Contract growers want a spraying machine that one operator can carry on a pickup, unfold at the field edge and refill there all day. We ask for the design of an agricultural spraying quadcopter drone.

1. It carries 70 L (70 kg) of spray liquid, and weighs no more than 56 kg empty, with its battery.
2. It runs on 52 V with 16 kW of continuous shaft power for lift. For a few seconds it can pull 1.6 times its full weight.
3. With a full tank it hovers for at least 5 minutes on 80% of a charge.
4. It takes the pack that we already buy: 52 V, 41 Ah, 14.7 kg, body 352 x 170 x 300 mm. A guide rib 37 mm wide stands 12 mm out of each side, with a stop on top of it, 60 mm wide and 18 mm high, that stands 21 mm out. The socket takes two 30 x 4 mm blades and bears 500 A, or 900 A for 10 s. One person swaps the pack without tools.
5. Open, it stands within 4.0 x 4.0 m. One person folds it without tools to within 1.3 x 1.1 m and 1.1 m high. The pilot is told if an arm is not locked.
6. It sprays at least 25 L/min in all. Drop size can be set in flight from 100 to 400 microns, whatever the flow.
7. The pilot sees how much liquid is left.
8. Dirt caught on the way out of the tank can be cleared by hand with liquid still in the tank.
9. It works in dust and crop chemicals, and is hosed down daily.
10. It carries our two radars. The front one is 118 mm across and 190 mm tall, on four M4 screws on an 80 mm circle. The rear one is 114 mm across and 184 mm long.
11. We need 20,000 a year. The maker builds light-metal and plastic equipment. It can't work carbon fibre, and final assembly is by hand.

The designer's answer:

## What the weight asks of four rotors

My mass estimate is 64 kg empty, over the 56 kg asked, so I size the lift for 134 kg: 1,315 N, or 329 N a rotor.

A 1,575 mm propeller sweeps 1.95 m². Its ideal power is 329^1.5 / √(2 × 1.225 × 1.95) = 2.7 kW. At an assumed efficiency of 0.7 the shaft needs 3.9 kW, which is 21 N m at 1,750 rpm. Four take 15.6 kW. With 85% in motor and controller that is 353 A, and 80% of 41 Ah lasts 5.6 minutes.

A 1.3 m propeller would need 21% more power and last 4.6 minutes, so it fails.

At 2,400 rpm a rotor lifts 610 N. All four then pull 2,440 N, 1.85 times the weight, at about 39 N m each. This is the load case for arms, hinges and blades.

## Where 70 kg of liquid sits, and how the arms stow

| Choice | Taken | Turned down |
|---|---|---|
| Heavy items | Tank near the centre of lift, pack ahead of it | Pack in the centre: the tank moves about 363 mm off, and emptying it shifts each rotor by 77 N. Here it is about 12 N |
| Folding | Front arms swing back, rear arms forward, at different heights | Hanging down: a rear arm reaches 855 mm from a joint 455 mm up. Side by side at one height: two pairs of folded blades a side, each pair about 190 mm wide, make 1.26 m of width |
| Propeller | Two pivoting blades | One piece: 1,575 mm long against 1,300 folded |
| Arm lock | Preloaded cam latch | Plunger: 0.1 mm of play over 85 mm becomes 1 mm at the motor |
| Drops | Spinning discs | Pressure nozzles: drop size changes with flow |
| Pump drive | Magnets through a closed wall | Shaft seal: it runs in chemicals |

Two cast crossbeams carry the arms. Two extruded beams, 30 x 56 mm, join them and carry the pack, the tank's two front feet and the clips for folded arms. The tank's rear foot stands on the rear crossbeam. One large casting would also work, but a crash at one corner would scrap the whole frame.

## The arm and its joint

The tube is 50 x 1.5 mm in 7075-T6. Where it leaves its socket, full thrust gives 610 × 755 = 461 N m, before the arm's own weight is taken off. Over a section modulus of 2,690 mm³ that is 171 MPa, against a yield near 500. At the 24 mm hole for the leads the nominal stress is about 124 MPa, and the hole's edge raises it locally, up to about three times. Its fatigue life must be worked out before release.

The fold pin is parallel to the rotor shaft, so thrust has no moment that opens the joint. The motor's peak reaction of 42 N m asks 0.5 kN of the latch, 85 mm away. The latch is set to 2 kN by disc springs, which keep the pull as the cams bed in. The cam shuts 11 degrees past dead centre, a nylon keeper clicks over the handle, and a Hall switch reports that the handle is down.

At full thrust the lower eye pulls an estimated 8.5 kN. Over a bush 12 mm in bore and 17 long that is 42 MPa. Four M8 screws hold each hinge block. At the rear, one M6 also ties the lower lug to the crossbeam's open rim.

## Motor and blades

A direct-drive motor with a 155 x 22 mm stator gives 22 N m, and 42 at its peak. At 65 rpm/V it runs free at 3,380 rpm. At 2,400 it takes 37 V, which leaves 15 V for losses and the pack's sag; both have to be worked out at full thrust. Two 6004 bearings stand 36 mm apart between centres. A spacer backs the upper inner ring, so the shaft isn't pressed in through the balls.

Without carbon, the blade is glass-filled nylon: a closed box up to 17 mm thick, welded from two mouldings. Each 0.41 kg blade, centred about 0.32 m out, pulls 8.3 kN at 2,400 rpm. A cast spool takes this out of both skins. The 10 mm bolt bears it in double shear at 53 MPa. The nylon neck and the spool's bond aren't shown to bear it: creep and fatigue must be calculated before any spin test.

## From tank to drops

The blown tank stands on three load cells, which weigh what is left. Its feet float along their pins, so swelling puts little side force on the cells. The strainer leaves downward on a hand plug. A sprung valve shuts the tank while half of the plug's thread still holds.

Each pump is sized for 15 L/min. Lines, meter, valve and head lose an estimated 1.2 bar, and the pump gives 1.4. Its coupling holds 0.5 N m against 0.15 in use.

At 15,000 rpm, flinging 0.25 kg/s off ribs of 23 mm radius takes 0.25 × 1,571 × 0.023² = 0.21 N m. The atomizer's motor is rated at 0.25.

## Current, leads and hoses through a fold

The pack plugs onto two copper bars of 30 x 4 mm. Each arm has a pair of 16 mm² leads at 88 A in hover. At full thrust the drives would draw about 890 A, so each controller holds to its share of the pack's allowance.

Leads and hoses pass through the hinge. A fold draws up to 110 mm, out of a loop that gives 135. At the rear a shock cord draws the loom back as the arm opens. The nose boards lie under gasketed hoods. Each controller has its own gasketed lid.

## Materials and processes at 20,000 a year

| Pieces | Material | Process and what it asks |
|---|---|---|
| Crossbeams, hinges, mounts, motor bases, hubs, sinks, hoods | A380 | Die cast: draft, even ribs, machined seats |
| Side beams | 6063-T6 | Extruded: one section with screw ports |
| Hoops, crossbars | 6061-T6 | Tube, bent in T4 and then aged, or sawn |
| Arm tubes | 7075-T6 | Cut and drilled; one tube serves either hand |
| Blades, clips, guides, cages, stalks | PA6-GF30 | Moulded: thin walls, open slots |
| Nose shells | ASA | Moulded |
| Deck | PA6-GF30 V0 | Moulded; it insulates the bars |
| Tank | HDPE | Blown |
| Tank fittings | HDPE | Moulded, welded on |
| Pump casings, cups, manifold | PP-GF30 | Moulded |
| Motor shaft | 420 stainless | Turned, hardened, ground |
| Rear floor | 5052-H32 | Stamped |
| Bus bars | Copper | Stamped, silvered |
| Gaskets, lead seals | EPDM | Die cut |

Battery, radars, cameras, motor windings and magnets, bearings, load cells, flow meter, valves and fasteners are bought.

## Building and mending it

1. Pin and screw the frame together, then add hinge blocks, clips and load cells.
2. Build the landing gear aside, bring it up from below and screw it on.
3. Build each arm on a bench, pin it to its hinge, connect its leads, then close its controller and fit its latch handle.
4. Fit deck, boards and nose.
5. Lower in the tank with its pumps, then slide in the pack.
6. Fit the propellers last, with the pack lifted out.

To change an arm, the leads come off inside its controller, and a rear arm's hose at its valve. Pumps, valves and atomizers have their own plugs. The eight screws at the rear beam ends need an angle driver, since access holes would cut the hinge seats.

## Check against the brief

The model below still lacks the thicker hinge castings that I ask for under the weak spots. They hold up its release; the weight waits for the buyer's answer.

| Need | Verdict |
|---|---|
| 70 L | To be tested by filling |
| 56 kg empty | **Missed**: about 64 kg |
| 52 V, 16 kW | Motors are rated for it: 22 N m each gives 16 kW from 1,740 rpm; heat to be tested |
| 1.6 times full weight | **Missed**: at the 2,250 rpm limit 1.63 worked out for 15 °C, but 1.55 for 30 °C, and the hinge castings are too thin for it |
| 5 minutes | 5.6 worked out; to be tested |
| Given pack, no tools | Met: two guides, 38 mm wide for 37 mm ribs, one thumb catch; 353 A in hover against 500 |
| 4.0 x 4.0 m open | Met: about 3.5 x 3.2 m |
| 1.3 x 1.1 x 1.1 m folded | Met: about 1.2 x 1.0 x 1.0 m, with hand latches and snap-in clips |
| Unlocked arm reported | Met: a switch on each latch |
| 25 L/min | Sized for 30; to be tested |
| 100 to 400 microns | Set by disc speed; to be tested |
| Liquid left | Met: three load cells |
| Dirt cleared with liquid in | Met: hand plug and shut-off valve; the liquid below the valve runs out |
| Dust, chemicals, hosing | To be tested |
| Both radars | Met: four M4 holes on an 80 mm circle in front, two hangers for the 114 x 184 mm one behind |
| 20,000 a year, no carbon | No carbon fibre: met. The output isn't shown: cycle times, tool lives and assembly hours are still to be reckoned |

The weak spots are my own trade-offs:

- **Mass.** Aluminium tubes and thick nylon blades weigh more than carbon would. Nothing can be added without taking something off. My question to the buyer: may it weigh 64 kg empty, the weight at which lift and hover time are worked out? If not, 8 kg must come out of castings, tubes and blades, and I see no cheap way to do that. Without its pack it still weighs 49 kg, so one operator needs a ramp or hoist to load it; the model has neither, and the buyer must say which.
- **Hinge castings.** At full thrust I estimate 150 to 160 MPa at the edges of the most loaded screw holes, where A380 yields at 160. Hover is half of that, but a full pull at the 2,250 rpm limit still gives 132 to 141. This needs a load test first. Before it, the castings must be thickened at these holes, into the crossbeam because the knuckle swings close in front, until full thrust stays under 107 MPa, two thirds of yield; how much that takes has to be worked out, and the weight it adds must come off elsewhere.
- **Blade flutter.** I estimate that it begins near 2,600 rpm in moist nylon, only 8% above 2,400 rpm. The controllers therefore stop at 2,250 rpm, which leaves 16% and still lifts 1.85 × (2,250 / 2,400)² = 1.63 times the weight; 2,400 rpm stays the load case. A spin test of moist blades, behind a guard, must show where flutter really begins, and whether the limit can rise for hot days: at 30 °C the thinner air leaves 1.63 × 288 / 303 = 1.55. To reach 1.6 there takes about 2,290 rpm; if flutter forbids that, the blades must be stiffened or weight taken off.

design.py (build123d, millimetres) builds the pieces and their assembly, and ends with product, the parts list, where each made piece names the folder of its shop programs. Its other words: bodies: what moves as one, the first standing still; joins: how the copies of a body hold; joints: a tree, each at 0 in the pose drawn; stops: copies that meet at the end of a range; cables: drawn only; order: each copy with the way it comes from, and how far; show: about six seconds of the product at work; limbs: a latch, tab or flap that bends as part of its piece; carries: the load of its use; yearly: how many are made in a year; spec: the ratings, loads, sizes and flows of such a product; drives: what moves each axis; tools: tool points with their payload; balances: it walks, flies, swims or balances. Part 1 of 6:

FILE: design.py
"""70 L folding spray quadcopter. The nose points to -y, the aircraft's left is +x."""

import math
from contextlib import contextmanager
from functools import cache

from build123d import *


SIDES = (1, -1)  # left, right
DRAFT = 1
CUT = Mode.SUBTRACT
UP, DOWN, FLIP = (0, 0, 1), (0, 0, -1), Rot(180, 0, 0)

# Arms: root on the tube's axis, heading, rise, roll, length to the rotor shaft, place of the rubber band, side it folds to
ARMS = {
    "front": dict(root=(274, -472, 641), heading=-25.5, rise=-5.5, roll=5, length=765, band=175, hand=1),
    "rear": dict(root=(258, 235, 455), heading=43, rise=8.3, roll=3.3, length=855, band=248, hand=-1),
}
TUBE_D, TUBE_WALL = 50, 1.5
PIN_SEAT, PIN_HOLE = 31.5, 5.1  # an M5 x 8 on each side pins the tube's wall and leaves its bore clear
BAND_D, BAND_L = 54, 44

# Fold hinge: x along the arm from the joint face, y toward the pin. It carries 230 N m in hover and 435 at full thrust, when the lower eye pulls 8.5 kN; the latch is set to 2 kN
BLOCK_BACK, BLOCK_PLATE, BLOCK_HALF, BLOCK_WIDE = 22, 6, 38.5, 41.5
BLOCK_Y = (-61, 57.5)
BLOCK_SCREWS, BLOCK_THREAD = [(y, z) for y in (-20, 20) for z in (-29.5, 29.5)], 14  # M8
BLOCK_DOWELS, BLOCK_DOWEL = [(0, s * 31) for s in SIDES], (5, 12, 5)  # diameter, length, length that stands out
STOP_RING = (44, 54)
CABLE_WAY = 34
PIN_Y, PIN_D, PIN_L = 40, 12, 80
KNUCKLE_R, KNUCKLE_HALF, KNUCKLE_ROOM, LUG_R = 15.5, 30, 16.8, 16
LUG_IN = KNUCKLE_HALF + 1.2
LUG_RIB_Z, LUG_RIB_T, LUG_RIB_END = 36, 4.5, -28  # a rib carries each lug's pull past the near screw to the far one
TIE_Y, TIE_Z, TIE_LEAN, TIE_GRIP, TIE_THREAD = 44, 34.5, 7, 9.5, 12  # at the rear crossbeam's open rim an M6 of class 12.9 ties the lower lug to the corner
BUSH_D, BUSH_L, BUSH_FLANGE = 14, 17, 20
ROOT_D, ROOT_L, ROOT_FLOOR, ROOT_BORE, ROOT_BOLT = 58, 100, 4, 50.2, 70
GUSSET_L, GUSSET_IN, GUSSET_OUT, KNUCKLE_WAIST, WAIST_HALF = 62, 19.5, 24.7, 22, 10
LATCH_Y, EYE_X, EYE_D, EYE_W, EYE_PIN, SWING_L = -45, -6, 18, 9, 8, 65
FORK_IN, FORK_OUT, CAM_IN, CAM_OUT = 5, 12.5, 8.2, 16
CATCH_X, CATCH_Y, CATCH_LIP = (6.2, 15.5), -53, 1.6
WEAR_X, WEAR_T, WEAR_Y, WEAR_SCREW = 15.3, 1, (-49.8, -33.2), -37  # the steel plate that the cams bear on
LATCH_OPEN, LATCH_SWING = 90, 40
LUG_FACED, LUG_CUTTER = -10.5, 6
CAM_R, CAM_THROW, CAM_PAST = 14, 3, 11  # the cam shuts 11 degrees past its dead centre
TRUNNION_D, TRUNNION_FLAT, TRUNNION_SEAT = 16, 6, 8.2  # the flat from the axis, and half its length
STACK_FREE, STACK_L = 6.45, 5.7  # disc springs under the nut keep the pull as the cams bed in
CAM_OFF = (-CAM_THROW * math.cos(math.radians(CAM_PAST)), -CAM_THROW * math.sin(math.radians(CAM_PAST)))
CAM_X = WEAR_X + WEAR_T + 0.02 + CAM_R - CAM_OFF[0]
HANDLE_L, HANDLE_T, HANDLE_HALF, HANDLE_NOSE = 116, 6.5, 9, 86
LATCH_SEAT, SWITCH_X, SWITCH_EAR, SWITCH_WAY = -31, 78, 11, 5.1  # the Hall switch lies under the shut handle
KEEPER_X, KEEPER_HALF, KEEPER_BASE, KEEPER_SCREW, KEEPER_BEND = 93, 6, 2, 15.5, 5.4  # the handle's safety catch
GUARD_BORE, GUARD_L = 37, 3.6  # rounds the edge that the leads bend over

# Motor mount and motor: z up the rotor shaft from the tube's axis
MOUNT_X, MOUNT_TOP, MOUNT_PLATE, MOUNT_HALF, MOUNT_D, MOUNT_BORE = 46, 50, 5, 42, 56, 50.04
MOUNT_RIBS = (-21, 0, 21)
MOUNT_PIN_X, MOUNT_SPIGOT = -10.5, 2.4
MOUNT_WEEP_D, MOUNT_WEEP_PCD = 4, 20  # they drain what runs down the hollow shaft
MOTOR_SCREWS = [(x, y) for x in (-30, 30) for y in (-35, 35)]
CLAMP_X, CLAMP_Z, CLAMP_HALF, CLAMP_SLIT = 20, -36, 14, 3
CAP_L, CAP_HALF, CAP_Z, CAP_CHAMFER = 34, 33, (-38, 34), 14
CAP_SCREWS = [(x, y) for x in (-26, 26) for y in (-25, 26)]
BASE_D, DISH_D, DISH_Z = 116, 164, 70
BASE_WEEP_D, BASE_WEEP_PCD, BASE_WEEP_ANGLE = 5, 99, 12  # a drain on each side of each rib, clear of the mount
STATOR_D, STATOR_H, STATOR_BORE, STATOR_Z, SLOTS = 155, 22, 114, 81, 36  # slots
BELL_D, YOKE_BORE, MAGNET_BORE, BELL_Z, POLES = 168, 162, 156.4, (77, 108), 42  # poles
SHAFT_D, BEARING_D, BEARING_W, BEARING_RING, BASE_BORE = 20, 42, 12, 27, 35  # 6004-2RS with C3 clearance
BEARING_Z, BEARING_SEAT, JOURNAL_D = (58, 94), BEARING_D - 0.01, SHAFT_D + 0.01  # M7 and k5
TOWER_D, TOWER_TOP = 50, BEARING_Z[1] + BEARING_W
COVER_PCD, COVER_T = 55, 2
CLIP_GROOVE, CLIP_T = 19, 1.2  # DIN 471, 20 x 1.2
DISC_Z, DISC_T, HUB_TOP, HUB_PCD = 112, 3.5, 140, 37
FAN_D, FAN_Z, FAN_PCD, FAN_STEP = 194, (109, 123), 110, 116
NECK_D, GRIP_Z, GRIP_T, GRIP_W = 58, 149, 8, 36
PILOT_D, PILOT_PLAY = 24, 0.02  # the shaft's head centres the propeller
BLADE_PIVOT, BLADE_ROOT_D, BLADE_ROOT_T, BLADE_BOLT, WASHER_T = 42, 48, 14, 10, 1
SPOOL_D, SPOOL_HUB, SPOOL_T, SPOOL_PLAY = 39, 18, 5, 0.08  # bonded between blade and shell, it takes the pull, 8.3 kN at 2400 rpm, out of both skins
SPOOL_PEG, SPOOL_PCD, SPOOL_BUSH, SPOOL_BUSH_L = 5, 29, 12, 12
BLADE_Z = GRIP_Z + GRIP_T + WASHER_T + BLADE_ROOT_T / 2
CLAMP_PLATE_Z, CLAMP_PLATE_T = BLADE_Z + BLADE_ROOT_T / 2 + WASHER_T, 7
PROP_R, BLADE_FOLD = 787.5, (102, 100.5)
# Blade from its pivot: radius, leading edge, chord, thickness, pitch, rise. A pair lifts 320 N at 1730 rpm and 610 N at 2400; the neck rises along the line of lift and spin
BLADE_ROWS = [(12, 19.5, 39, 12.5, 0, 0), (40, 22, 46, 13.5, 2, 0.3), (75, 26, 66, 15.5, 13, 2.5), (125, 32, 94, 17, 20, 5.5), (190, 34, 104, 17, 19, 8.5), (280, 32, 98, 15.5, 15, 12), (380, 28, 86, 13, 12, 16),
              (480, 24, 74, 10.5, 9.5, 20), (580, 19, 60, 7.5, 8, 23), (660, 14, 48, 5.5, 7, 26), (715, 6, 36, 4, 6.5, 28), (PROP_R - BLADE_PIVOT, -6, 18, 2, 6, 29)]
# Share of the chord, and of the thickness there. The thick nose is stiff in twist and keeps the mass forward, against flutter
AIRFOIL = [(0, 0), (0.04, 0.62), (0.14, 1), (0.3, 0.87), (0.5, 0.42), (0.75, 0.13), (1, 0)]
HOLLOW, BLADE_WALL, HOLLOW_X = [(0.06, 0), (0.14, 1), (0.3, 0.78), (0.46, 0)], 4, (23, 490)  # the room between blade and shell, likewise
# The neck is a full oval, centred on the line of pull: its outside, its room, half its edge, its wall, and how much of these the first rows take
NECK_FOIL, NECK_HOLLOW = [(0, 0), (0.04, 0.55), (0.14, 0.9), (0.3, 1), (0.5, 1), (0.75, 0.86), (1, 0)], [(0.13, 0), (0.3, 0.9), (0.62, 0.9), (0.86, 0)]
NECK_LAND, NECK_WALL, NECK_SHARES = 4, 4.6, (1, 0.85, 0.25)
SHELL_EDGE, SHELL_SEAM = [(55, -40), (75, -30), (125, -26), (190, -30), (660, -16), (660, 40)], 0.04  # the shell's rear edge and end, from the pivot
ROTOR_ANGLES = {("front", 1): 150, ("front", -1): 105, ("rear", 1): 100, ("rear", -1): 10}  # of the blades from their arms

# Speed controller: x along the arm from its middle
ESC_BACK, ESC_X, ESC_Y, ESC_Z, SINK_T, FIN_Z = 265, 86, 40, 55, 4, 31
ESC_POSTS = [(x, y) for x in (-79, 79) for y in (-33, 33)]
LID_SCREWS = [(x, y) for x in (-64, 64) for y in (-35, 35)]
ESC_FEED, ESC_FEED_D = -66, 24
ESC_BOARD, ESC_BOARD_X, ESC_BOARD_Z, ESC_BOARD_T = (126, 56), 14, 62, 2
ESC_BOARD_SCREWS = [(x, s * 22.5) for x in (-58.5, -17, 58.5) for s in (-1, 1)]
ESC_INLETS, ESC_OUTLETS, ESC_LUG_TURNS = [(-32, s * 8.5) for s in SIDES], [(x, 0) for x in (-2.5, 19.5, 41.5)], (-35, 35, 0)
ESC_PLUGS, TERMINAL = {"bus": (-48, 18), "latch": (-58, 0)}, (12, 10, 6)
ESC_PAD, PAD_T, PAD_GAP = (-12, 53, -20, 20), 1.5, 1.2  # under the transistors
ESC_WINGS, CAN_H = (-91, 15), 16.5  # the board reaches past the feed on both sides: its end, and half the gap
ESC_WELLS = [(-55.5, -21, -27, 27), (-89.4, -63.4, 15.4, 27.6), (-89.4, -63.4, -27.6, -15.4)]  # the capacitors hang in them, each on a thermal pad
WELL_Z = ESC_BOARD_Z - CAN_H - PAD_GAP
LID_H, LID_STEP, GASKET_T, GASKET_GAP = 22, 15, 1, 0.8
FEED_LEADS = [(0, -4.6, 8), (0, 4.6, 8), (-7.5, 0, 4), (7.5, 0, 2.5)]  # x, y and diameter of the leads in the feed hole
CLAMP_GAP = 0.3  # the under cover squeezes the tube by so much before its posts meet the cage
GRILLE_PITCH, GRILLE_SLOT, GRILLE_Z = 13, 8, 24
PHASE_Y, PHASE_Z, PHASE_D = (-11, 11, 0), 68.4, 6
CAGE_SCREW_Z, UNDER_SLOTS, LID_RECESS, LID_RIBS = 40, (-35, 10, 115, 165), (-2, 55, 33, 6), (22, 27, 32)  # the recess: from and to in x, its wall and its floor
SKIN = 2.5  # wall of the moulded covers

# Frame
BEAM_X, BEAM_W, BEAM_H, BEAM_WALL = 215, 30, 56, 2
BEAM_RIB, BEAM_RIB_HALF, BEAM_CROWN = 5, 11.5, 6  # the wall where screws go in
BEAM_START, BEAM_SLOPE, BEAM_L = (-392, 632), 16.7, 555
BEAM_PORTS = [(x, z) for x in (-9.5, 9.5) for z in (-22.5, 22.5)]
BEAM_DOWELS, BEAM_DOWEL = [(s * 12.5, 9) for s in SIDES], (3, 16, 6)
DIAMOND_LAND, DIAMOND_UNDER, DIAMOND_WAIST, DIAMOND_SUNK = {3: 1, 5: 1.5}, 0.04, 0.5, 0.5  # a diamond pin's head: its lands' width, how far it is under size over and between them, and how deep it begins below the face
FRONT_FLOOR, FRONT_RIM, FRONT_WALL_Y, FLOOR_WAY_Y = 596, 684, -510, -455
REAR_RIM, REAR_TOP, REAR_WALL_Y = 408, 505, 263
TUB_HALF, TUB_WALL, TUB_PAD, TUB_FLANGE, FLOOR_T = 278, 3, 7, 6, 3
CORNER_X, TUB_BEVEL = 186, 3  # from here outward the walls are TUB_PAD thick and carry the arms' moments
# The rim's flanges, as the left half of their outlines; each runs out round its side beam's corner
FLANGES = {"front": ([(190, -524), (190, -500)], [(170, -364, 60), (200, -352), (262, -352, 20), (299, -366, 12), (299, -396, 12), (281.5, -413.5), (273, -428), (250, -390)]),
           "rear": ([(110, 106, 200), (196, 96), (268, 96, 20), (294, 112, 14), (292, 140, 14), (276, 172), (250, 130)], [(190, 255), (204, 258), (208, 264), (194, 279)])}
# A gusset on each side of a side beam takes its moment from the wall out to the floor and the flange: (y, z), thickness, gap to the beam
GUSSETS = {"front": [(-405, 597), (-388, 597), (-358, 630), (-355, 682), (-378, 682)], "rear": [(150, 504), (136, 504), (102, 466), (99, 410), (122, 410)]}
GUSSET_T, GUSSET_GAP = 5.4, 0.6
DECK_SCREWS = [(s * 170, y) for s in SIDES for y in (-517, -370)]
DECK_CLEAR = 4.8  # ISO 273 coarse for M4, since the deck's shrinkage varies
TRAY_SCREWS = [(s * 120, y) for s in SIDES for y in (-485, -425)]
FLOOR_SCREWS = [(s * x, y) for s in SIDES for x, y in ((80, 113), (250, 113), (60, 272), (175, 272))]
PORT_D, LEADS_D, HOSE_WAY_D, LEAD_D, LEADS_AT, HOSE_WAY_AT = 24, 18, 19, 7, (-45, 14), (36, -22)  # bushed holes beside and into the side beams
LOOM_Y, LOOM_Z, STRAP_X, STRAP_D, STRAP_EYE = 157, 438, 124, 31.4, (-14, -14)  # a rear arm's leads and hose on their way to the hinge
CORD_D, CORD_ENDS = 4, {1: (-100, 144), -1: (100, 134)}  # a shock cord draws each loom back as its arm unfolds
DRIVER_WAYS = {"hinge": 9, "beam": 7}  # a straight driver reaches the screws on the floor's side through the far wall
CLIP_W, CLIP_MOUTH, CLIP_RIB, CLIP_FOOT, CLIP_SCREW = 26, 52.3, 76, 5, 22
CELL_Y, REAR_CELL_Y, CELL_SCREW, CELL_BALL = -60, 200, 24, (20, 8)  # height of the ball's centre, its radius
GUIDE_Y, GUIDE_HALF, GUIDE_RAIL, GUIDE_SCREW, GUIDE_T = (-95, 75), 37, 19, 13, 3.5
TONGUE_Y, TONGUE_HALF, TONGUE_T, TAB_HALF, GUIDE_BARB, BATTERY_STOP = (35, 120), 9, 2.4, 13, 5.6, (18, 197.2)  # the barb's height; the height and reach of the pack's stop
STOP_RAMP = (2.9, 5)  # the right stop lets go on a pull, so that one thumb frees the pack

# Landing gear: each hoop lies in a plane that leans in; its corners as (y, z)
LEG_D, LEG_WALL, LEG_BEND, LEG_X, LEG_SPLAY = 25, 2, 60, 280, 7.1
PAD_D, PAD_L, GLUE_PLAY = 33, 30, 0.2
HOOP = [(-428, FRONT_FLOOR), (-569, PAD_D / 2), (-425, PAD_D / 2), (-303, 95), (172, 88), (274, PAD_D / 2), (445, PAD_D / 2), (178, REAR_RIM - FLOOR_T)]
SOCKET_D, SOCKET_BORE, SOCKET_FLANGE, SOCKET_START, SOCKET_BOLT = 34, 25.25, 7, 20, 58
SOCKET_L = {"front": 76, "rear": 76}
SOCKET_SCREWS = [(0, -24), (0, 24), (29, -12), (29, 12)]
BAR_D, BAR_WALL, BAR_Z = 20, 1.5, {"front": 368, "rear": 244}
TEE_L, TEE_BRANCH, TEE_WALL, TEE_START, TEE_BOLT = 32, 50, 3.5, 18, 36
HANGER_W, HANGER_SCREWS, HANGER_BOLT = 18, [(-12, -26), (12, -26)], 11
REAR_RADAR_D, REAR_RADAR_L, REAR_RADAR_DROP = 114, 156, 72
COMPASS_X, COMPASS_L, COMPASS_WAY = -140, 36, -120  # it lies in the rear crossbar, far from the pack and its leads
LAMP, LAMP_DROP, LAMP_BRACKET = (88, 50, 32), 46, 28

# Nose. A facet is a point, its azimuth from the nose toward the left, and its elevation
NOSE_SPLIT, NOSE_FLOOR, NOSE_LEDGE, NOSE_TOP, NOSE_BACK, NOSE_R = 690, 584, 742, 780, -392, 8
NOSE_PLAN = [((0, -642, NOSE_SPLIT), 0), ((192, -553, NOSE_SPLIT), 36), ((192, -553, NOSE_SPLIT), 50), ((228, -450, NOSE_SPLIT), 90)]
TRAY_LEAN = (-12, -4, -2, -2)
TRAY_FACETS = [((0, 0, NOSE_FLOOR), 0, -90), ((191, -542, 625), 45, -52), ((0, -621, 598), 0, -55)]
COVER_FACETS = [((0, 0, NOSE_LEDGE), 0, 90), ((0, -642, 697), 0, 36), ((192, -553, 702), 36, 38), ((192, -553, 702), 50, 36), ((228, -450, 712), 90, 40), ((0, NOSE_BACK, NOSE_SPLIT), 180, 2)]
HUMP_FACETS = [((0, 0, NOSE_TOP), 0, 90), ((0, -582, NOSE_TOP), 0, 4), ((98, -500, NOSE_TOP), 90, 54), ((98, -520, NOSE_TOP), 42, 44), ((0, -412, NOSE_TOP), 180, 8),
               ((0, 0, 715), 0, -90), ((160, 0, 0), 90, 0), ((156, -520, 0), 42, 0)]
CAMERA_AT, CAMERA_DOWN = (0, -553, 552), 35
POD_FACETS = [(CAMERA_AT, 0, -CAMERA_DOWN), ((0, 0, 529), 0, -90), ((36, 0, 529), 90, -22), ((0, -500, 529), 180, -40), ((0, 0, 610), 0, 90), ((0, -590, 600), 0, -3), ((0, -455, 600), 180, -3)]
CHIN_FACETS = [((0, 0, 571), 0, -90), ((64, 0, 571), 90, -38), ((0, -578, 571), 0, -15), ((0, -520, 571), 180, -60), ((0, 0, 612), 0, 90), ((82, 0, 596), 90, -3), ((0, -490, 590), 180, -3)]
CHIN_DENT, CHIN_DENT_Z = (58, 92, -640, -566), (566, 597)  # one on each side of the camera: from and to in x, y and z
BROW_VENT = [(60, -642), (68, -642), (88, -618), (80, -618)]
CHEEK = (164, 664)  # x and z of the screw in each corner facet
TRAY_NOTCH = (168, -513)
POD_DRAINS = [(s * 18, -518) for s in SIDES]
RADAR_Y, RADAR_D, RADAR_H, RADAR_BASE, RADAR_PCD = -519, 112, 190, 36, 80
RTK_AT, RTK_TOWER, RTK_TOP, RTK_D, RTK_H = (184, -451), 56, 790, 45, 36
VISION_Y, VISION, VISION_SCREW = -600, (190, 26, 28), 45
WELLS = [(s * x, y) for s in SIDES for x, y in ((140, -541), (215, -408))]
WHIP_AT, WHIP_STUD, WASHER_M8 = {"front": (146, -484), "rear": (196, 138)}, 9, 1.6

# Power deck and boards
DECK_T, BOSS_H = 3, 6
DECK_TOP = FRONT_RIM + DECK_T
BUS_X, BUS_W, BUS_T, BUS_SEAT, BUS_BLADE, BUS_L = 24, 30, 4, 6, 32, 133
BUS_Y = -372  # rear face of the blades
BUS_HOLES, BUS_FIXINGS, CLINCH_D = (43, 60, 77, 94, 111), (30, 124), 8.7
FUSE_PITCH, FUSE_T, FUSE_INSERT = 30, 0.8, (7, 8)
DECK_WINDOW = (64, 108, -502, -402)
DECK_LIP, LIP_T, BAR_SEAL_T = (224.8, -500, -395.3), 2, 4  # it stands just inside the cover's rim: half its width, from and to in y
DATA_AT, DATA_PLUG, DATA_SCREW = (65, -379), (16, 10, 28), 14  # the battery's signal plug
DATA_SPIGOT, DATA_FLOAT, DATA_WASHER = (4.6, 2.2), 0.8, (9, 3.2, 0.8)  # it floats on two spigots, under washers
BUS_LEAD_IN = (3, 1.3)  # off a blade's corners, and off each face of its tip
BOARD, BOARD_T, BOARD_R = (100, 80), 1.6, 3
BOARD_SCREWS = [(x, y) for x in (-45, 45) for y in (-35, 35)]
MODULES = {"Flight board": (0, -564, 0), "Power board": (162, -455, 90), "Spray board": (-162, -455, -90)}
LOW_ROW, HIGH_ROW = 12, 19.5
# Each plug's place on its board, its lead's diameter, and the x and z of the lead's hole in the hood's seal
FLIGHT_PLUGS = {"front right arm": (-30, 33, 4, -30, LOW_ROW), "rear right arm": (-18, 33, 4, -18, LOW_ROW), "spray": (-6, 33, 3, -6, LOW_ROW), "battery": (6, 33, 3, 6, LOW_ROW),
                "rear left arm": (18, 33, 4, 18, LOW_ROW), "front left arm": (30, 33, 4, 30, LOW_ROW), "front radar": (-30, 22, 3, -30, HIGH_ROW), "vision": (-18, 22, 3, -18, HIGH_ROW),
                "camera": (-6, 22, 3, -6, HIGH_ROW), "rear radar": (6, 22, 3, 6, HIGH_ROW), "supply": (19, 22, 4, 18, HIGH_ROW), "radio": (32, 22, 3, 30, HIGH_ROW), "compass": (0, 11, 3, 0, HIGH_ROW)}
GYRO_AT, GYRO_BOARD, GYRO_WEIGHT, GYRO_WEIGHT_T, GYRO_PLUG = (0, -17), (28, 26), 36, 4, (32, -28)  # on the flight board
DAMPER, DAMPERS = (6, 7), [(GYRO_AT[0] + x, GYRO_AT[1] + y) for x in (-14, 14) for y in (-14, 14)]
POWER_PLUGS = {"minus": (-30.6, 6, 5.5, -31, LOW_ROW), "plus": (-23.4, 6, 5.5, -23, LOW_ROW), "spray": (-6, 6, 7, -6, LOW_ROW), "flight": (12, 30, 4, 9, HIGH_ROW), "front radar": (10, 20, 4, 16, HIGH_ROW),
               "lamp": (26, 30, 4, 23, HIGH_ROW), "rear radar": (24, 20, 4, 31, HIGH_ROW)}
SPRAY_PLUGS = {"supply": (0, 12, 7, 0, LOW_ROW), "left pump": (-33.4, 12, 5, -33.4, LOW_ROW), "left atomizer": (-16.7, 12, 5, -16.7, LOW_ROW), "right atomizer": (16.7, 12, 5, 16.7, LOW_ROW),
               "right pump": (33.4, 12, 5, 33.4, LOW_ROW), "left cell": (-45.4, 24, 3, -28, HIGH_ROW), "right cell": (-45.4, 13, 3, -22, HIGH_ROW), "rear cell": (-45.4, 2, 3, -11, HIGH_ROW),
               "bus": (45.4, 24, 3, 28, HIGH_ROW), "meter": (45.4, 13, 3, 22, HIGH_ROW), "left valve": (45.4, 3, 3, 11.5, HIGH_ROW), "right valve": (45.4, -6, 3, 6, HIGH_ROW)}
PLUGS = dict(zip(MODULES, (FLIGHT_PLUGS, POWER_PLUGS, SPRAY_PLUGS)))
MODULE_H, MODULE_FINS, MODULE_VENT, LEAD_SEAL_T, SEAL_SLIT = 29, 5, (46, 0), 3, 0.04
RADIO_AT, RADIO_SCREW = (88, -540), 24

# Battery
BATTERY_Y, BATTERY_Z, BATTERY_HALF, BATTERY_DEEP, BATTERY_RIB = -267, (455, 755), 176, 85, 188
PACK_SOCKET, PACK_FLOAT, PACK_FUNNEL = (-44, 76, -386.5, -367, 30), 2, 2  # from and to in x and y, and height; it floats in the pack, which the guides alone hold

# Tank
TANK_WALL, TANK_R, TANK_COVE = 3, 16, 15
TANK_FRONT = ((0, -168, 408), 1.5, 4.5)
TANK_UPPER = [TANK_FRONT, ((0, 0, 800), 90, 88.5), ((233, 0, 0), 90, 0), ((233, -90, 0), 45, 0), ((0, 388, 0), 178.5, 0), ((233, 237, 0), 119, 0), ((233, 0, 738), 90, 45), ((0, 388, 758), 178, 45),
              ((233, 237, 722), 119, 42), ((0, -140, 762), 2, 45), ((0, 388, 580), 178, -45), ((233, 237, 566), 119, -45)]
TANK_WAIST = [((190, 0, 0), 90, 0), ((190, -116, 0), 50, 0), ((0, 100, 0), 178.5, 0), ((190, 72, 0), 135, 0)]
TANK_FUNNEL = [((190, 0, 358), 90, -50), ((190, -116, 352), 50, -48), ((0, 100, 372), 178, -50)]
FLUTE_AT, FLUTE_Z, FLUTE_R, FLUTE_DEEP = 28, (385, 505), 26, 5  # up each front corner of the waist, this far along its facet
TANK_SUMP = [((98, 0, 280), 90, -10), ((98, -98, 0), 50, 0), ((0, -6, 280), 178, -15)]
TANK_SUMP_ENDS = [((0, 0, 218), 90, -87), ((0, 0, 360), 0, 90)]
FILL_Y, FILL_D, FILL_TOP = 110, 104, 830
COLLAR_D, COLLAR_PITCH, COLLAR_Z, COLLAR_THREAD = 112, 3, (-24, -4), 10  # z from the neck's rim
DRAIN_Y, DRAIN_D, DRAIN_END = -134, 62, 194
SUMP_PCD, SUMP_LIP, SUMP_BORE, SUMP_INSERT = 80, 3, 48, (6, 8)
SUMP_RING_Z = (DRAIN_END - SUMP_LIP, 213)
FOOT_TOP, FOOT_HALF, BALL_FLAT, FOOT_FLOAT, FOOT_PIN = 11, 11, 5, 2.5, 6  # each foot floats along its pin
SEAL_T, SEAL_GAP, CAP_SEAL_T, CAP_SEAL_GAP = 3, 2.45, 2, 1.7
SIEVE_T, SCREEN_DEEP, VENT_D = 1.5, 70, 12
SADDLE_X, SADDLE_HALF, SADDLE_T = (-65, 133), 60, 4.3
SADDLE_RIBS = [(11, -7), (32, -11), (50, -11)]  # place across, and z of the lower edge
# The strainer comes out below, on a plug; its pin holds a sprung valve open, which shuts the tank while half the thread still holds. z from the pumps' axis
FILTER_D, FILTER_PITCH, FILTER_Z, FILTER_BORE = 36, 1.5, (-20, -10), 26
STRAINER_D, STRAINER_RIM, STRAINER_SLOTS = (29.2, 33.8), 3, 20
SHUT_OFF, SHUT_OFF_SEAT, SHUT_OFF_LIFT = (53, 2), 26, 5  # the diameter and thickness of its flange
METER, METER_SCREW, METER_BOSS = (58, 70, 28), 36, 9

# Hoses: at 15 L/min a side, line, meter, valve and head lose 1.2 bar; a pump gives 1.4
HOSE_D, BARB_D, BARB_BORE, BARB_L, HOSE_CLIPS = 15, 12.6, 9, 12, (350, 440)

# Pumps: z outward from the manifold's mouth, x up the outlet
PUMP_Y, PUMP_Z, PUMP_X, PUMP_TILT = DRAIN_Y, 172, 58, 15
SPIGOT_D, SPIGOT_L, INLET_D = 26, 16, 17
CASING_D, CHAMBER_D, CASING_L, OUTLET_Z, OUTLET_R = 66, 56, 20, 11, 62
PUMP_PCD, PUMP_EAR, EAR_T = 72, 40, 4
IMPELLER_D, VANES, SPINDLE_D, BALANCE_PCD = 50, 6, 4, 17.2
PUMP_BUSH, THRUST_Z, HUB_Z = (6, 6, 8.5), (3.1, 4.6), (5.8, 41.8)  # the carbon bushes: diameter, length, flange
CAN_BORE, CAN_D, CAN_END, MAGNET_Z = 24, 27.5, 46, (26, 40)
DRIVE_YOKE, DRIVE_YOKE_Z = (40, 2.5), (MAGNET_Z[0] - 2, MAGNET_Z[1] + 2)  # diameter and wall
HOUSING_D, HOUSING_RIBS, HOUSING_END = 54, 72, 93
PUMP_MOTOR = dict(d=37, h=26, shaft=11, pitch=19)
PUMP_PLUG, PUMP_PLUG_SCREWS = (50, 88, 12, 24), [(61, s * 7) for s in SIDES]  # from and to in x, half width, height

# Atomizers: z up the stalk from its top
STALK_TILT, STALK_TOP, BRACKET_T, BRACKET_L = 13, -57, 2, 54
STALK_L, STALK_D, STALK_NECK, STALK_SCREW, HEAD_PCD = 160, (33, 52), (23, -36), 8, 54
PLATE_T, PLATE_FLOOR, HEAD_L, HEAD_BORE, SHROUD_D, TEETH = 9, 5, 40, 41, 82, 24
HEAD_TOP = -STALK_L - PLATE_T
SHROUD_Z = HEAD_TOP - HEAD_L
SPINNER_D, SPINNER_Z, SPINNER_RIBS = 48, SHROUD_Z - 12, 12  # at 15000 rpm its ribs take 0.21 N m to fling 15 L/min
SPRAY_MOTOR, SHAFT_COLLAR = dict(d=37, h=26, shaft=37, pitch=19), 8
GALLERY, GALLERY_ROOF = (14.4, 40), 2  # round the shaft, under the motor: its diameters, and the wall above it
OUTLETS, OUTLET_D, OUTLET_PCD, DISTRIBUTOR_T, DISTRIBUTOR_PCD = 8, 3, 22, 3.5, 59
HEAD_O_RING, HEAD_GROOVE = (42, 1.5), 1.15
SPRAY_PLUG, SPRAY_PLUG_Z, LEAD_SLOT, STALK_WAY = (11, 5.3, 24), -120, (16.8, 22.8, 6.5), (13, -60)  # the motor's plug lies in the stalk, and passes the plate's slot and the stalk's hole
VALVE_Z, VALVE_SCREW, VALVE_SEAT = -105, 16, 3.5


# ---------------------------------------------------------------- sketches and features

def sin(a):
    return math.sin(math.radians(a))


def cos(a):
    return math.cos(math.radians(a))


def tan(a):
    return math.tan(math.radians(a))


def ring(d, count, start=0):
    """Points on a pitch circle."""
    return [(d / 2 * cos(start + 360 * k / count), d / 2 * sin(start + 360 * k / count)) for k in range(count)]


def rect(x0, x1, y0, y1):
    return [(x0, y0), (x1, y0), (x1, y1), (x0, y1)]


def both(half):
    """An outline from its +x half."""
    return [*half, *((-p[0], *p[1:]) for p in reversed(half))]


def outline(points, r=0, inset=0, z=0, plane=Plane.XY):
    """A sketch through points (x, y) or (x, y, radius), with rounded corners, drawn in by inset."""
    if sum(a[0] * b[1] - a[1] * b[0] for a, b in zip(points, points[1:] + points[:1])) < 0:
        points = points[::-1]
    spots, corners, edges = [Vector(p[0], p[1], z) for p in points], [], []
    for k, b in enumerate(spots):
        u, v = (b - spots[k - 1]).normalized(), (spots[(k + 1) % len(spots)] - b).normalized()
        turn, radius = math.atan2(u.cross(v).Z, u.dot(v)), points[k][2] if len(points[k]) > 2 else r
        b += Vector(-u.Y - v.Y, u.X + v.X) * (inset / (1 + u.dot(v)))
        radius = radius and max(radius - inset * math.copysign(1, turn), 0.2)
        reach = radius * math.tan(abs(turn) / 2)
        corners.append((b - u * reach, b + (v - u).normalized() * radius * (1 / math.cos(turn / 2) - 1), b + v * reach))
    for (a, mid, b), following in zip(corners, corners[1:] + corners[:1]):
        if (b - a).length > 1e-6:
            edges.append(Edge.make_three_point_arc(a, mid, b))
        if (following[0] - b).length > 1e-6:
            edges.append(Edge.make_line(b, following[0]))
    return plane * Face(Wire(edges))


def levels(z0, z1):
    return sorted((z0, *z1)) if isinstance(z1, tuple) else sorted((z0, z1))


def drafted(points, z0, z1, r=0, draft=DRAFT, plane=Plane.XY):
    """An outline that is full size at z0 and draws in toward z1; a pair for z1 goes both ways."""
    return Solid.make_loft([outline(points, r, abs(z - z0) * tan(draft), z, plane).outer_wire() for z in levels(z0, z1)], ruled=True)


def revolved(points, r=0, plane=Plane.XY):
    """A profile of (radius, z) about the plane's axis."""
    return Solid.revolve(outline(points, r, plane=Plane.XZ), 360, Axis.Z).moved(plane.location)


def cones(d, spots, z0, z1, draft=DRAFT, plane=Plane.XY):
    """Drafted rounds, d across at z0."""
    heights = levels(z0, z1)
    shape = revolved([(0, heights[0]), *((d / 2 - abs(z - z0) * tan(draft), z) for z in heights), (0, heights[-1])])
    return [shape.moved(plane.location * Pos(x, y)) for x, y in spots]


def pad(points, z0, z1, r=0, draft=DRAFT, plane=Plane.XY, mode=Mode.ADD):
    add(drafted(points, z0, z1, r, draft, plane), mode=mode)


def rib(points, middle, thick, plane, root, draft=0.7, along=1):
    """A plate that thins with the distance from root, along the sketch's x (0) or y (1)."""
    reach = max(abs(p[along] - root) for p in points) + 1
    side = [(root + k * reach, thick / 2 - abs(k) * reach * tan(draft)) for k in (-1, 0, 1)]
    section = [(u, middle + w) for u, w in side] + [(u, middle - w) for u, w in side[::-1]]
    taper = Solid.extrude(outline(section, z=-900, plane=Plane.YZ), (1800, 0, 0)) if along else Solid.extrude(outline(section, z=-900, plane=Plane.XZ), (0, -1800, 0))
    add((Solid.extrude(outline(points, z=middle - thick), (0, 0, 2 * thick)) & taper).moved(plane.location))


def boss(d, spots, z0, z1, draft=DRAFT, plane=Plane.XY, mode=Mode.ADD):
    """Round bosses or cored holes."""
    add(cones(d, spots, z0, z1, draft, plane), mode=mode)


def turned(points, r=0, plane=Plane.XY, mode=Mode.ADD):
    add(revolved(points, r, plane), mode=mode)


def tube(outer, inner, z0, z1, plane=Plane.XY, mode=Mode.ADD):
    turned(rect(inner / 2, outer / 2, z0, z1), plane=plane, mode=mode)


def brick(x0, x1, y0, y1, z0, z1, r=0, mode=Mode.ADD):
    pad(rect(x0, x1, y0, y1), z0, z1, r, 0, mode=mode)


AXIS = [(0, 0)]
PITCH = {3: 0.5, 4: 0.7, 5: 0.8, 6: 1, 8: 1.25, 10: 1.5, 12: 1.75}
CLEAR = {3: 3.4, 4: 4.5, 5: 5.5, 6: 6.6, 8: 9}


def hole(at, along, d, depth, **more):
    """A drilled hole; more: tap and tap_depth, ream, angle."""
    return dict(at=tuple(Vector(at)), along=tuple(Vector(along).normalized()), d=d, depth=depth, **more)


def tapped(at, along, size, depth):
    return hole(at, along, size - PITCH[size], depth + 3 * PITCH[size], tap=size, tap_depth=depth)


def dowel_hole(at, along, dowel, tight):
    """Tight in the piece that carries the dowel; a slip fit through the crossbeam's wall."""
    d, length, out = dowel
    return hole(at, along, d - 0.2, length - out + 2 if tight else TUB_PAD + 1, ream=d + (-0.02 if tight else 0.03))


def moved(holes, place):
    return [{**h, "at": tuple(point(place, h["at"])), "along": tuple(way(place, h["along"]))} for h in holes]


def drill(holes):
    tools = []
    for h in holes:
        r, end = h.get("ream", h["d"]) / 2, h["depth"]
        mouth = [(h["tap"] / 2, -0.5), (h["tap"] / 2, h["tap_depth"]), (r, h["tap_depth"])] if "tap" in h else [(r, -0.5)]
        profile = [(0, -0.5), *mouth, (r, end), (0, end + r * tan(90 - h.get("angle", 118) / 2))]
        tools.append(Solid.revolve(outline(profile, plane=Plane.XZ), 360, Axis.Z).moved(Plane(h["at"], z_dir=h["along"]).location))
    add(tools, mode=CUT)


def point(place, at=(0, 0, 0)):
    return (place * Pos(*at)).position


def way(place, along=(0, 0, 1)):
    return point(place, along) - place.position


def facing(at, along, x_dir=None):
    return Plane(origin=at, x_dir=x_dir, z_dir=along).location


def facet(at, azimuth, elevation):
    return Vector(at), Vector(sin(azimuth) * cos(elevation), -cos(azimuth) * cos(elevation), sin(elevation))


def bevel(a, b, depth):
    """A facet across the edge between two facets, this far inside it."""
    (p, u), (q, v) = a, b
    normal = (u + v).normalized()
    return normal * ((p.dot(u) + q.dot(v)) / (u + v).length - depth), normal


def core(facets, r):
    """The body within these facets (point, normal) and their mirror images, less r all round."""
    block = Solid.make_box(2000, 2000, 2000, Plane((-1000, -1000, -400)))
    for at, normal in facets:
        for s in SIDES if abs(normal.X) > 1e-6 else (1,):
            p = at - normal * r
            block = block.split(Plane((s * p.X, p.Y, p.Z), z_dir=(s * normal.X, normal.Y, normal.Z)), Keep.BOTTOM)
    return block


def faceted(facets, r, inset=0):
    """That body with edges of radius r, drawn in by inset."""
    return core(facets, r).offset_3d([], r - inset, kind=Kind.ARC)


def facets(rows):
    return [facet(*row) for row in rows]


def keep(z0, z1):
    brick(-1000, 1000, -1000, 1000, z0, z1, mode=Mode.INTERSECT)


# ---------------------------------------------------------------- places worked out from the sizes

def arm_place(end, side=1):
    a = ARMS[end]
    x, y, z = a["root"]
    return Pos(side * x, y, z) * Rot(0, 0, 90 - side * (90 - a["heading"])) * Rot(0, -a["rise"], 0) * Rot(side * a["roll"], 0, 0)


def hinge_place(end, side=1):
    """The hinge's pieces are alike above and below: turned over, they serve the other hand."""
    return arm_place(end, side) * Rot(0 if ARMS[end]["hand"] == side else 180, 0, 0)


def tie_place(s):
    """On the hinge block's back, x along the tie screw; it leans so that it runs along the rim."""
    return Pos(-BLOCK_BACK, TIE_Y, s * TIE_Z) * Rot(0, -s * TIE_LEAN, 0)


def fold_angle(end):
    """Folded, an arm lies parallel to the side beam's face."""
    place = hinge_place(end)
    return 90 + math.degrees(math.atan2(way(place, (0, 1, 0)).X, way(place, (1, 0, 0)).X))


def beam_place(side=1):
    return Pos(side * BEAM_X, *BEAM_START) * Rot(-BEAM_SLOPE, 0, 0)


def beam_z(y):
    return BEAM_START[1] - (y - BEAM_START[0]) * tan(BEAM_SLOPE)


def folded_band(end):
    return hinge_place(end) * Pos(0, PIN_Y) * Rot(0, 0, fold_angle(end)) * Pos(ARMS[end]["band"], -PIN_Y)


def clip_place(end, side=1):
    band = folded_band(end)
    along = way(band, (1, 0, 0)) * (-side * ARMS[end]["hand"])
    return facing((side * band.position.X, band.position.Y, band.position.Z), along, (side, 0, 0))


def clip_foot(end):
    """The middle of the side beam's outer face, in the clip's sketch."""
    place = clip_place(end)
    start, along = (f(place.inverse() * beam_place(), p) for f, p in ((point, (BEAM_W / 2, 0, 0)), (way, (0, 1, 0))))
    foot = start - along * (start.Z / along.Z)
    return foot.X, foot.Y


def clip_mouth(end):
    """The way that the arm comes from, in the clip's sketch."""
    come = way(clip_place(end).inverse() * folded_band(end), (0, -1, 0))
    return math.degrees(math.atan2(come.Y, come.X))


def clip_screws(end):
    x, y = clip_foot(end)
    return [(x + CLIP_FOOT, y, s * CLIP_SCREW) for s in SIDES]


def cell_places():
    top = [Pos(s * BEAM_X, CELL_Y, beam_z(CELL_Y) + BEAM_H / 2 / cos(BEAM_SLOPE)) * Rot(-BEAM_SLOPE, 0, 0) for s in SIDES]
    return [*top, Pos(0, REAR_CELL_Y, REAR_TOP) * Rot(0, 0, 90)]


def foot_places():
    """At the balls' centres; under the shoulders they lean with the tank's draft."""
    left, right, rear = (cell * Pos(0, 0, CELL_BALL[0]) for cell in cell_places())
    return [left * Rot(0, -DRAFT, 0), right * Rot(0, DRAFT, 0), rear]


def guide_place(side=1):
    return facing((side * (BEAM_X - BEAM_W / 2), BATTERY_Y, beam_z(BATTERY_Y)), (-side, 0, 0), (0, -side, 0))


def hoop_corners(side=1):
    return [Vector(side * (LEG_X - z * tan(LEG_SPLAY)), y, z) for y, z in HOOP]


def leg(end, side=1):
    """Where a leg's axis meets the frame, and its way down."""
    top, foot = hoop_corners(side)[:: 1 if end == "front" else -1][:2]
    return top, (foot - top).normalized()


def socket_place(end, side=1):
    """On the frame's underside, x the way that the leg leans."""
    top, down = leg(end, side)
    return facing(top, (0, 0, 1), (down.X, down.Y, 0))


def socket_lean(end):
    return leg(end)[1].get_angle(Vector(0, 0, -1))


def tee_place(end, side=1):
    top, down = leg(end, side)
    inward = Vector(-side, 0, 0)
    return facing(top + down * ((BAR_Z[end] - top.Z) / down.Z), -down, inward - down * inward.dot(down))


def tee_angle(end):
    """Of the crossbar, which lies above square to the leg."""
    return -math.degrees(math.asin(leg(end)[1].X))

def bar_place(end):
    at = tee_place(end).position
    return facing((0, at.Y, at.Z), (1, 0, 0), way(tee_place(end), (0, 1, 0)))


def module_place(name):
    x, y, turn = MODULES[name]
    return Pos(x, y, DECK_TOP) * Rot(0, 0, turn)


def camera_place():
    return facing(CAMERA_AT, facet(CAMERA_AT, 0, -CAMERA_DOWN)[1], (1, 0, 0))


def cheek_place(side):
    """On the tray's corner facet, z outward."""
    at, normal = facet(NOSE_PLAN[1][0], NOSE_PLAN[1][1], TRAY_LEAN[1])
    y = at.Y - (normal.X * (CHEEK[0] - at.X) + normal.Z * (CHEEK[1] - at.Z)) / normal.Y
    return facing((side * CHEEK[0], y, CHEEK[1]), (side * normal.X, normal.Y, normal.Z), (-normal.Y, side * normal.X, 0))


def valve_place():
    """On the stalk's cone, z outward."""
    lean = math.degrees(math.atan2(STALK_D[1] / 2 - STALK_NECK[0], STALK_L + STALK_NECK[1]))
    return facing((STALK_D[1] / 2 - (STALK_L + VALVE_Z) * tan(lean), 0, VALVE_Z), (cos(lean), 0, sin(lean)), (0, 1, 0)) * Pos(0, 0, VALVE_SEAT)


def pump_place(side):
    return facing((side * PUMP_X, PUMP_Y, PUMP_Z), (side, 0, 0), (0, -sin(PUMP_TILT), cos(PUMP_TILT)))


# ---------------------------------------------------------------- frame (crossbeams, nose and tank stand in aircraft coordinates)

def tub_facets(end):
    """The outside of a crossbeam, each facet with its wall."""
    hinge, beam = hinge_place(end), beam_place()
    seat = (point(hinge, (-BLOCK_BACK, 0, 0)), way(hinge, (1, 0, 0)), TUB_PAD)
    if end == "front":
        walls = [((0, 0, FRONT_FLOOR), 0, -90), ((0, FRONT_WALL_Y, FRONT_RIM), 0, -2), ((TUB_HALF + 3, 0, FRONT_RIM), 90, -2), ((0, 0, FRONT_RIM + 20), 0, 90)]
        return [seat, (beam.position, way(beam, (0, 1, 0)), TUB_WALL), *((*f, TUB_PAD if f[1].X > 0.5 else TUB_WALL) for f in facets(walls))]
    walls = [((0, 0, REAR_TOP), 0, 90), ((0, REAR_WALL_Y + 3, REAR_RIM), 180, 2), ((TUB_HALF + 3, 0, REAR_RIM), 90, 2), ((0, 0, REAR_RIM - 20), 0, -90)]
    return [seat, (point(beam, (0, BEAM_L, 0)), way(beam, (0, -1, 0)), TUB_WALL), *((*f, TUB_PAD if f[1].X > 0.5 else TUB_WALL) for f in facets(walls))]


def driver_way(screw_hole, wall, d):
    """In line with a screw, from outside this wall of the crossbeam."""
    at, along, (face, normal, _) = Vector(screw_hole["at"]), Vector(screw_hole["along"]), wall
    slant = along.dot(normal)
    lean = d / 2 * math.sqrt(1 - slant**2) / slant
    return hole(at + along * ((face - at).dot(normal) / slant + lean), -along, d, (TUB_PAD + 1) / slant + 2 * lean, angle=180)


def tub_holes(end):
    holes, at_beam, inward = [], *((0, -1) if end == "front" else (BEAM_L, 1))
    for s in SIDES:
        seat = [hole((-BLOCK_BACK, y, z), (-1, 0, 0), CLEAR[8], TUB_PAD + 1) for y, z in BLOCK_SCREWS]
        holes += [driver_way(h, tub_facets(end)[1], DRIVER_WAYS["hinge"]) for h in moved([h for h in seat if h["at"][2] * s < 0], hinge_place(end, s))]
        seat += [dowel_hole((-BLOCK_BACK, y, z), (-1, 0, 0), BLOCK_DOWEL, False) for y, z in BLOCK_DOWELS]
        if end == "rear":
            seat += moved([hole((0.5, 0, 0), (-1, 0, 0), CLEAR[6], TIE_GRIP + 1.5)], tie_place(s))
        holes += moved([*seat, hole((-BLOCK_BACK, 0, 0), (-1, 0, 0), CABLE_WAY, TUB_PAD + 1, angle=180)], hinge_place(end, s))
        ports = [hole((x, at_beam, z), (0, inward, 0), CLEAR[5], TUB_PAD + 1) for x, z in BEAM_PORTS]
        ports += [dowel_hole((x, at_beam, z), (0, inward, 0), BEAM_DOWEL, False) for x, z in BEAM_DOWELS]
        holes += moved([*ports, hole((0, at_beam, 0), (0, inward, 0), PORT_D, TUB_PAD + 1)], beam_place(s))
        if end == "front":
            holes += [driver_way(h, tub_facets(end)[3], DRIVER_WAYS["beam"]) for h in moved([h for h in ports if h["at"][2] < 0], beam_place(s))]
            holes += moved([hole((x, y, 0), (0, 0, 1), CLEAR[5], TUB_WALL + 1) for x, y in SOCKET_SCREWS], socket_place(end, s))
            holes += moved([hole((s * LEADS_AT[0], 0, LEADS_AT[1]), (0, -1, 0), LEADS_D, TUB_WALL + 1)], beam_place(s))  # payload and sensor leads
        else:
            holes += moved([hole((s * HOSE_WAY_AT[0], BEAM_L, HOSE_WAY_AT[1]), (0, 1, 0), HOSE_WAY_D, TUB_PAD + 1)], beam_place(s))  # hose to the atomizer
    if end == "front":
        holes += [tapped((x, y, FRONT_RIM), (0, 0, -1), 4, TUB_FLANGE + 2) for x, y in DECK_SCREWS]
        return holes + [tapped((x, y, FRONT_FLOOR), (0, 0, 1), 4, 9) for x, y in TRAY_SCREWS] + [hole((0, FLOOR_WAY_Y, FRONT_FLOOR), (0, 0, 1), LEADS_D, TUB_WALL + 1)]
    holes += [tapped((x, y, REAR_RIM), (0, 0, 1), 5, TUB_FLANGE + 2) for x, y in FLOOR_SCREWS]
    return holes + [tapped((s * CELL_SCREW, REAR_CELL_Y, REAR_TOP), (0, 0, -1), 5, 9) for s in SIDES] + [hole((0, REAR_CELL_Y - 28, REAR_TOP), (0, 0, -1), LEAD_D, TUB_WALL + 1)]


def tie_pad(side):
    """The seat of the tie screw's head: a wedge that runs out into the leaning wall."""
    sections = [outline(rect(-TIE_GRIP, 0, y, 16), z=side * z).outer_wire() for y, z in ((-18, -40), (-13, 14))]
    return Solid.make_loft(sections, ruled=True).moved(hinge_place("rear", side) * tie_place(side))


def tub_room(end):
    inner = [(at - normal * wall, normal) for at, normal, wall in tub_facets(end)]
    seat, (at, normal), side = inner[0], inner[1], inner[4]
    room = faceted([*inner, bevel(seat, side, TUB_BEVEL - 1), bevel((at - normal * (TUB_PAD - TUB_WALL), normal), side, TUB_BEVEL + 1)], 4)
    return room - [tie_pad(s) for s in SIDES] if end == "rear" else room


def corner_pads(end, floor, rim):
    """Thicken the wall that each side beam is screwed to."""
    rooms = [(at - normal * (wall - 1), normal) for at, normal, wall in tub_facets(end)]
    at, normal, _ = tub_facets(end)[1]
    face, inward = at - normal * TUB_PAD, -math.copysign(1, normal.Y)
    y = lambda z, more=0: face.Y - normal.Z * (z - face.Z) / normal.Y + inward * more
    plates = []
    for s in SIDES:
        sections = [outline(rect(s * (CORNER_X + 0.02 * abs(z - floor)), s * 300, y(z), y(z, -20)), z=z).outer_wire() for z in (floor, rim)]
        plates.append(Solid.make_loft(sections, ruled=True) & core(rooms, 0))
    return plates


def crossbeam(end, cast):
    walls = tub_facets(end)
    floor, rim, up = (FRONT_FLOOR, FRONT_RIM, 1) if end == "front" else (REAR_TOP, REAR_RIM, -1)
    with BuildPart() as beam:
        outside = [f[:2] for f in walls]
        add(faceted([*outside, bevel(outside[1], outside[4], TUB_BEVEL + 2)], 5))
        keep(*sorted((floor - up, rim)))
        for half in FLANGES[end]:
            pad(both(half), rim, rim - up * TUB_FLANGE, 5, 2)
        for x in (s * BEAM_X + t * ((BEAM_W + GUSSET_T) / 2 + GUSSET_GAP) for s in SIDES for t in SIDES):
            rib(GUSSETS[end], x, GUSSET_T, Plane.YZ, rim)
        add(tub_room(end), mode=CUT)
        add(corner_pads(end, floor, rim))
        boss(9, TRAY_SCREWS if end == "front" else [(s * CELL_SCREW, REAR_CELL_Y) for s in SIDES], floor + up, floor + up * 7, 3)
        if not cast:
            drill(tub_holes(end))
    return beam.part


def make_front_crossbeam(cast=False):
    return crossbeam("front", cast)


def make_rear_crossbeam(cast=False):
    return crossbeam("rear", cast)


FLOOR_OUTLINE = both([(281, 105, 8), (281, 186, 8), (198, 280, 8)])
FLOOR_WINDOWS = [rect(s * 12, s * 140, 152, 252) for s in SIDES]


def floor_holes():
    sockets = [point(socket_place("rear", s), (x, y, 0)) for s in SIDES for x, y in SOCKET_SCREWS]
    whips = [((s * WHIP_AT["rear"][0], WHIP_AT["rear"][1]), 8.4) for s in SIDES]
    return [*((at, CLEAR[5]) for at in FLOOR_SCREWS + [(p.X, p.Y) for p in sockets]), *whips, *((at, CLEAR[CORD_D]) for at in CORD_ENDS.values())]


def make_rear_floor():
    with BuildPart() as floor:
        extrude(outline(FLOOR_OUTLINE), FLOOR_T)
        extrude([outline(w, 16) for w in FLOOR_WINDOWS], FLOOR_T, mode=CUT)  # drain and hand holes
        drill([hole((*at, FLOOR_T), (0, 0, -1), d, FLOOR_T + 1) for at, d in floor_holes()])
    return floor.part


def beam_section():
    """A box with a screw port in each corner, and a rib inside each wall that is tapped."""
    w, h, (px, pz) = BEAM_W / 2, BEAM_H / 2, BEAM_PORTS[-1]
    quarter = [(w - BEAM_RIB, BEAM_RIB_HALF, 1), (w - BEAM_WALL, BEAM_RIB_HALF + 1, 1), (w - BEAM_WALL, pz - 4.6, 1), (px - 4.6, pz - 4.6, 2)]
    half = [(px - 4.6, BEAM_WALL - h, 1), *((x, -z, r) for x, z, r in reversed(quarter)), *quarter, (px - 4.6, h - BEAM_CROWN, 1)]
    return outline(rect(-w, w, -h, h), 3) - outline(both(half)) - [Pos(x, z) * Face(Wire.make_circle(2.1)) for x, z in BEAM_PORTS]


def beam_holes(side):
    """For the clips, the load cell and the battery guide; then the ports at both ends."""
    seats = [moved([tapped((x - CLIP_FOOT, y, z), (-1, 0, 0), 4, BEAM_RIB + 2) for x, y, z in clip_screws(end)], clip_place(end, side)) for end in ARMS]
    seats.append(moved([tapped((0, s * CELL_SCREW, 0), (0, 0, -1), 5, BEAM_CROWN + 2) for s in SIDES], cell_places()[SIDES.index(side)]))
    seats.append(moved([tapped((s * GUIDE_SCREW, 0, 0), (0, 0, -1), 4, BEAM_RIB + 2) for s in SIDES], guide_place(side)))
    ports = [tapped((x, y, z), (0, n, 0), 5, 16) for x, z in BEAM_PORTS for y, n in ((0, 1), (BEAM_L, -1))]
    ports += [dowel_hole((x, y, z), (0, n, 0), BEAM_DOWEL, True) for x, z in BEAM_DOWELS for y, n in ((0, 1), (BEAM_L, -1))]
    return moved(sum(seats, []), beam_place(side).inverse()) + ports


def side_beam(side):
    section = Plane.XZ * beam_section()
    with BuildPart() as beam:
        extrude(section, BEAM_L, (0, 1, 0))
        drill(beam_holes(side))
    return beam.part


def make_left_beam():
    return side_beam(1)


def make_right_beam():
    return side_beam(-1)


def clip_holes(end):
    return [hole(at, (-1, 0, 0), CLEAR[4], CLIP_FOOT + 1) for at in clip_screws(end)]


def arm_clip(end, cast):
    """A ribbed nylon C on a webbed strut; the mouth is a little narrower than the rubber band that it takes."""
    (x, y), r, half, mouth = clip_foot(end), BAND_D / 2, CLIP_W / 2, Plane(Rot(0, 0, clip_mouth(end)))
    up = math.copysign(1, -y)
    strut = [(x + 1, y - up * 17), (x + 16, y - up * 17), (6, -up * (r + 0.5)), (-r + 2, up * 12), (-r - 10, -up * 14), (x + 1, y + up * 17)]
    with BuildPart() as clip:
        pad(strut, 0, (-half + 2, half - 2), 0, 0.7)
        for s in SIDES:
            add(Solid.make_loft([outline(strut, 0, inset, s * z).outer_wire() for inset, z in ((3.4, 1.5), (3.1, half))], ruled=True), mode=CUT)
            pad([(34, s * (r + 2)), (34, s * (r + 6.5)), (10, s * (r + 3)), (10, s * (r - 2))], 0, (-half + 1, half - 1), 1, 0.7, mouth)  # lead-in horn
        boss(BAND_D + 8, AXIS, 0, (-half, half), 0.7)
        boss(CLIP_RIB, AXIS, 0, (-1.5, 1.5))
        boss(BAND_D, AXIS, 0, (-half - 1, half + 1), -0.7, mode=CUT)
        pad([(0, -20), (7, -CLIP_MOUTH / 2), (16, -CLIP_MOUTH / 2), (40, -r - 4), (40, r + 4), (16, CLIP_MOUTH / 2), (7, CLIP_MOUTH / 2), (0, 20)], 0, (-half - 1, half + 1), 0, -0.7, mouth, CUT)
        pad(rect(x - 2, x + CLIP_FOOT + 0.2, y - 19, y + 19), 0, (-CLIP_SCREW - 8, CLIP_SCREW + 8), 0, 0.6)
        split(bisect_by=Plane.YZ.offset(x), keep=Keep.TOP)
        if not cast:
            drill(clip_holes(end))
    return clip.part


def make_upper_clip(cast=False):
    return arm_clip("front", cast)


def make_lower_clip(cast=False):
    return arm_clip("rear", cast)


def make_battery_guide():
    """A channel for the battery's rib. On the left the barb locks over a square stop, and a thumb on the tab frees it; on the right it is a detent over a ramp."""
    (y0, y1), (root, tip), barb = GUIDE_Y, TONGUE_Y, GUIDE_Y[1] + BATTERY_STOP[0] + 0.2
    with BuildPart() as guide:
        pad(rect(-GUIDE_HALF, GUIDE_HALF, y0, y1), 0, GUIDE_T, 5)
        for s in SIDES:
            pad(rect(s * GUIDE_RAIL, s * (GUIDE_RAIL + 3.5), y0 + 1, y1 - 0.1), 1, BEAM_X - BEAM_W / 2 - BATTERY_HALF - 0.5, 1)
            for y in (-80, -40, 0, 40, 68):
                rib([(s * (GUIDE_RAIL + 1), 3), (s * (GUIDE_HALF - 1), 3), (s * (GUIDE_RAIL + 1), 17)], -y, 2.4, Plane.XZ, 3)  # gusset
        pad(both([(TONGUE_HALF + 1, y1 - 5), (TONGUE_HALF + 1, tip - 16), (TAB_HALF, tip - 12, 3), (TAB_HALF, tip, 4)]), 0, GUIDE_T)
        for s in SIDES:
            pad(rect(s * TONGUE_HALF, s * (TAB_HALF + 1), root, tip - 16), GUIDE_T + 1, -1, mode=CUT)
        pad([(root - 6, GUIDE_T + 1), (root - 2, TONGUE_T), (tip + 1, TONGUE_T), (tip + 1, GUIDE_T + 1)], -TAB_HALF - 1, TAB_HALF + 1, 0, 0, Plane.YZ, CUT)
        for x in (-6.5, 0, 6.5):
            rib([(barb, 2), (barb + 0.05, GUIDE_BARB), (barb + 1.5, GUIDE_BARB), (barb + 11, 2)], x, 2.4, Plane.YZ, 2)
        boss(CLEAR[4], [(s * GUIDE_SCREW, 0) for s in SIDES], -1, 5, 0, mode=CUT)
    return guide.part


# ---------------------------------------------------------------- landing gear

def hoop_ends(side=1):
    corners = hoop_corners(side)
    return [corners[0] + leg("front", side)[1] * SOCKET_START, *corners[1:-1], corners[-1] + leg("rear", side)[1] * SOCKET_START]


def hoop_holes(side):
    across = lambda at: hole((at[0], LEG_D / 2, at[1]), (0, -1, 0), CLEAR[5], LEG_D + 1)
    places = [(socket_place(end, side) * Rot(0, -socket_lean(end), 0), -SOCKET_BOLT) for end in ARMS] + [(tee_place(end, side), -20) for end in ARMS]
    return [moved([across((0, z))], place)[0] for place, z in places]


def hoop(side):
    corners = hoop_ends(side)
    with BuildPart() as bow:
        with BuildLine() as path:
            FilletPolyline(*corners, radius=LEG_BEND)
        with BuildSketch(Plane(corners[0], z_dir=corners[1] - corners[0])):
            Circle(LEG_D / 2)
            Circle(LEG_D / 2 - LEG_WALL, mode=CUT)
        sweep(path=path.wire())
        drill(hoop_holes(side))
    return bow.part


def make_left_hoop():
    return hoop(1)


def make_right_hoop():
    return hoop(-1)
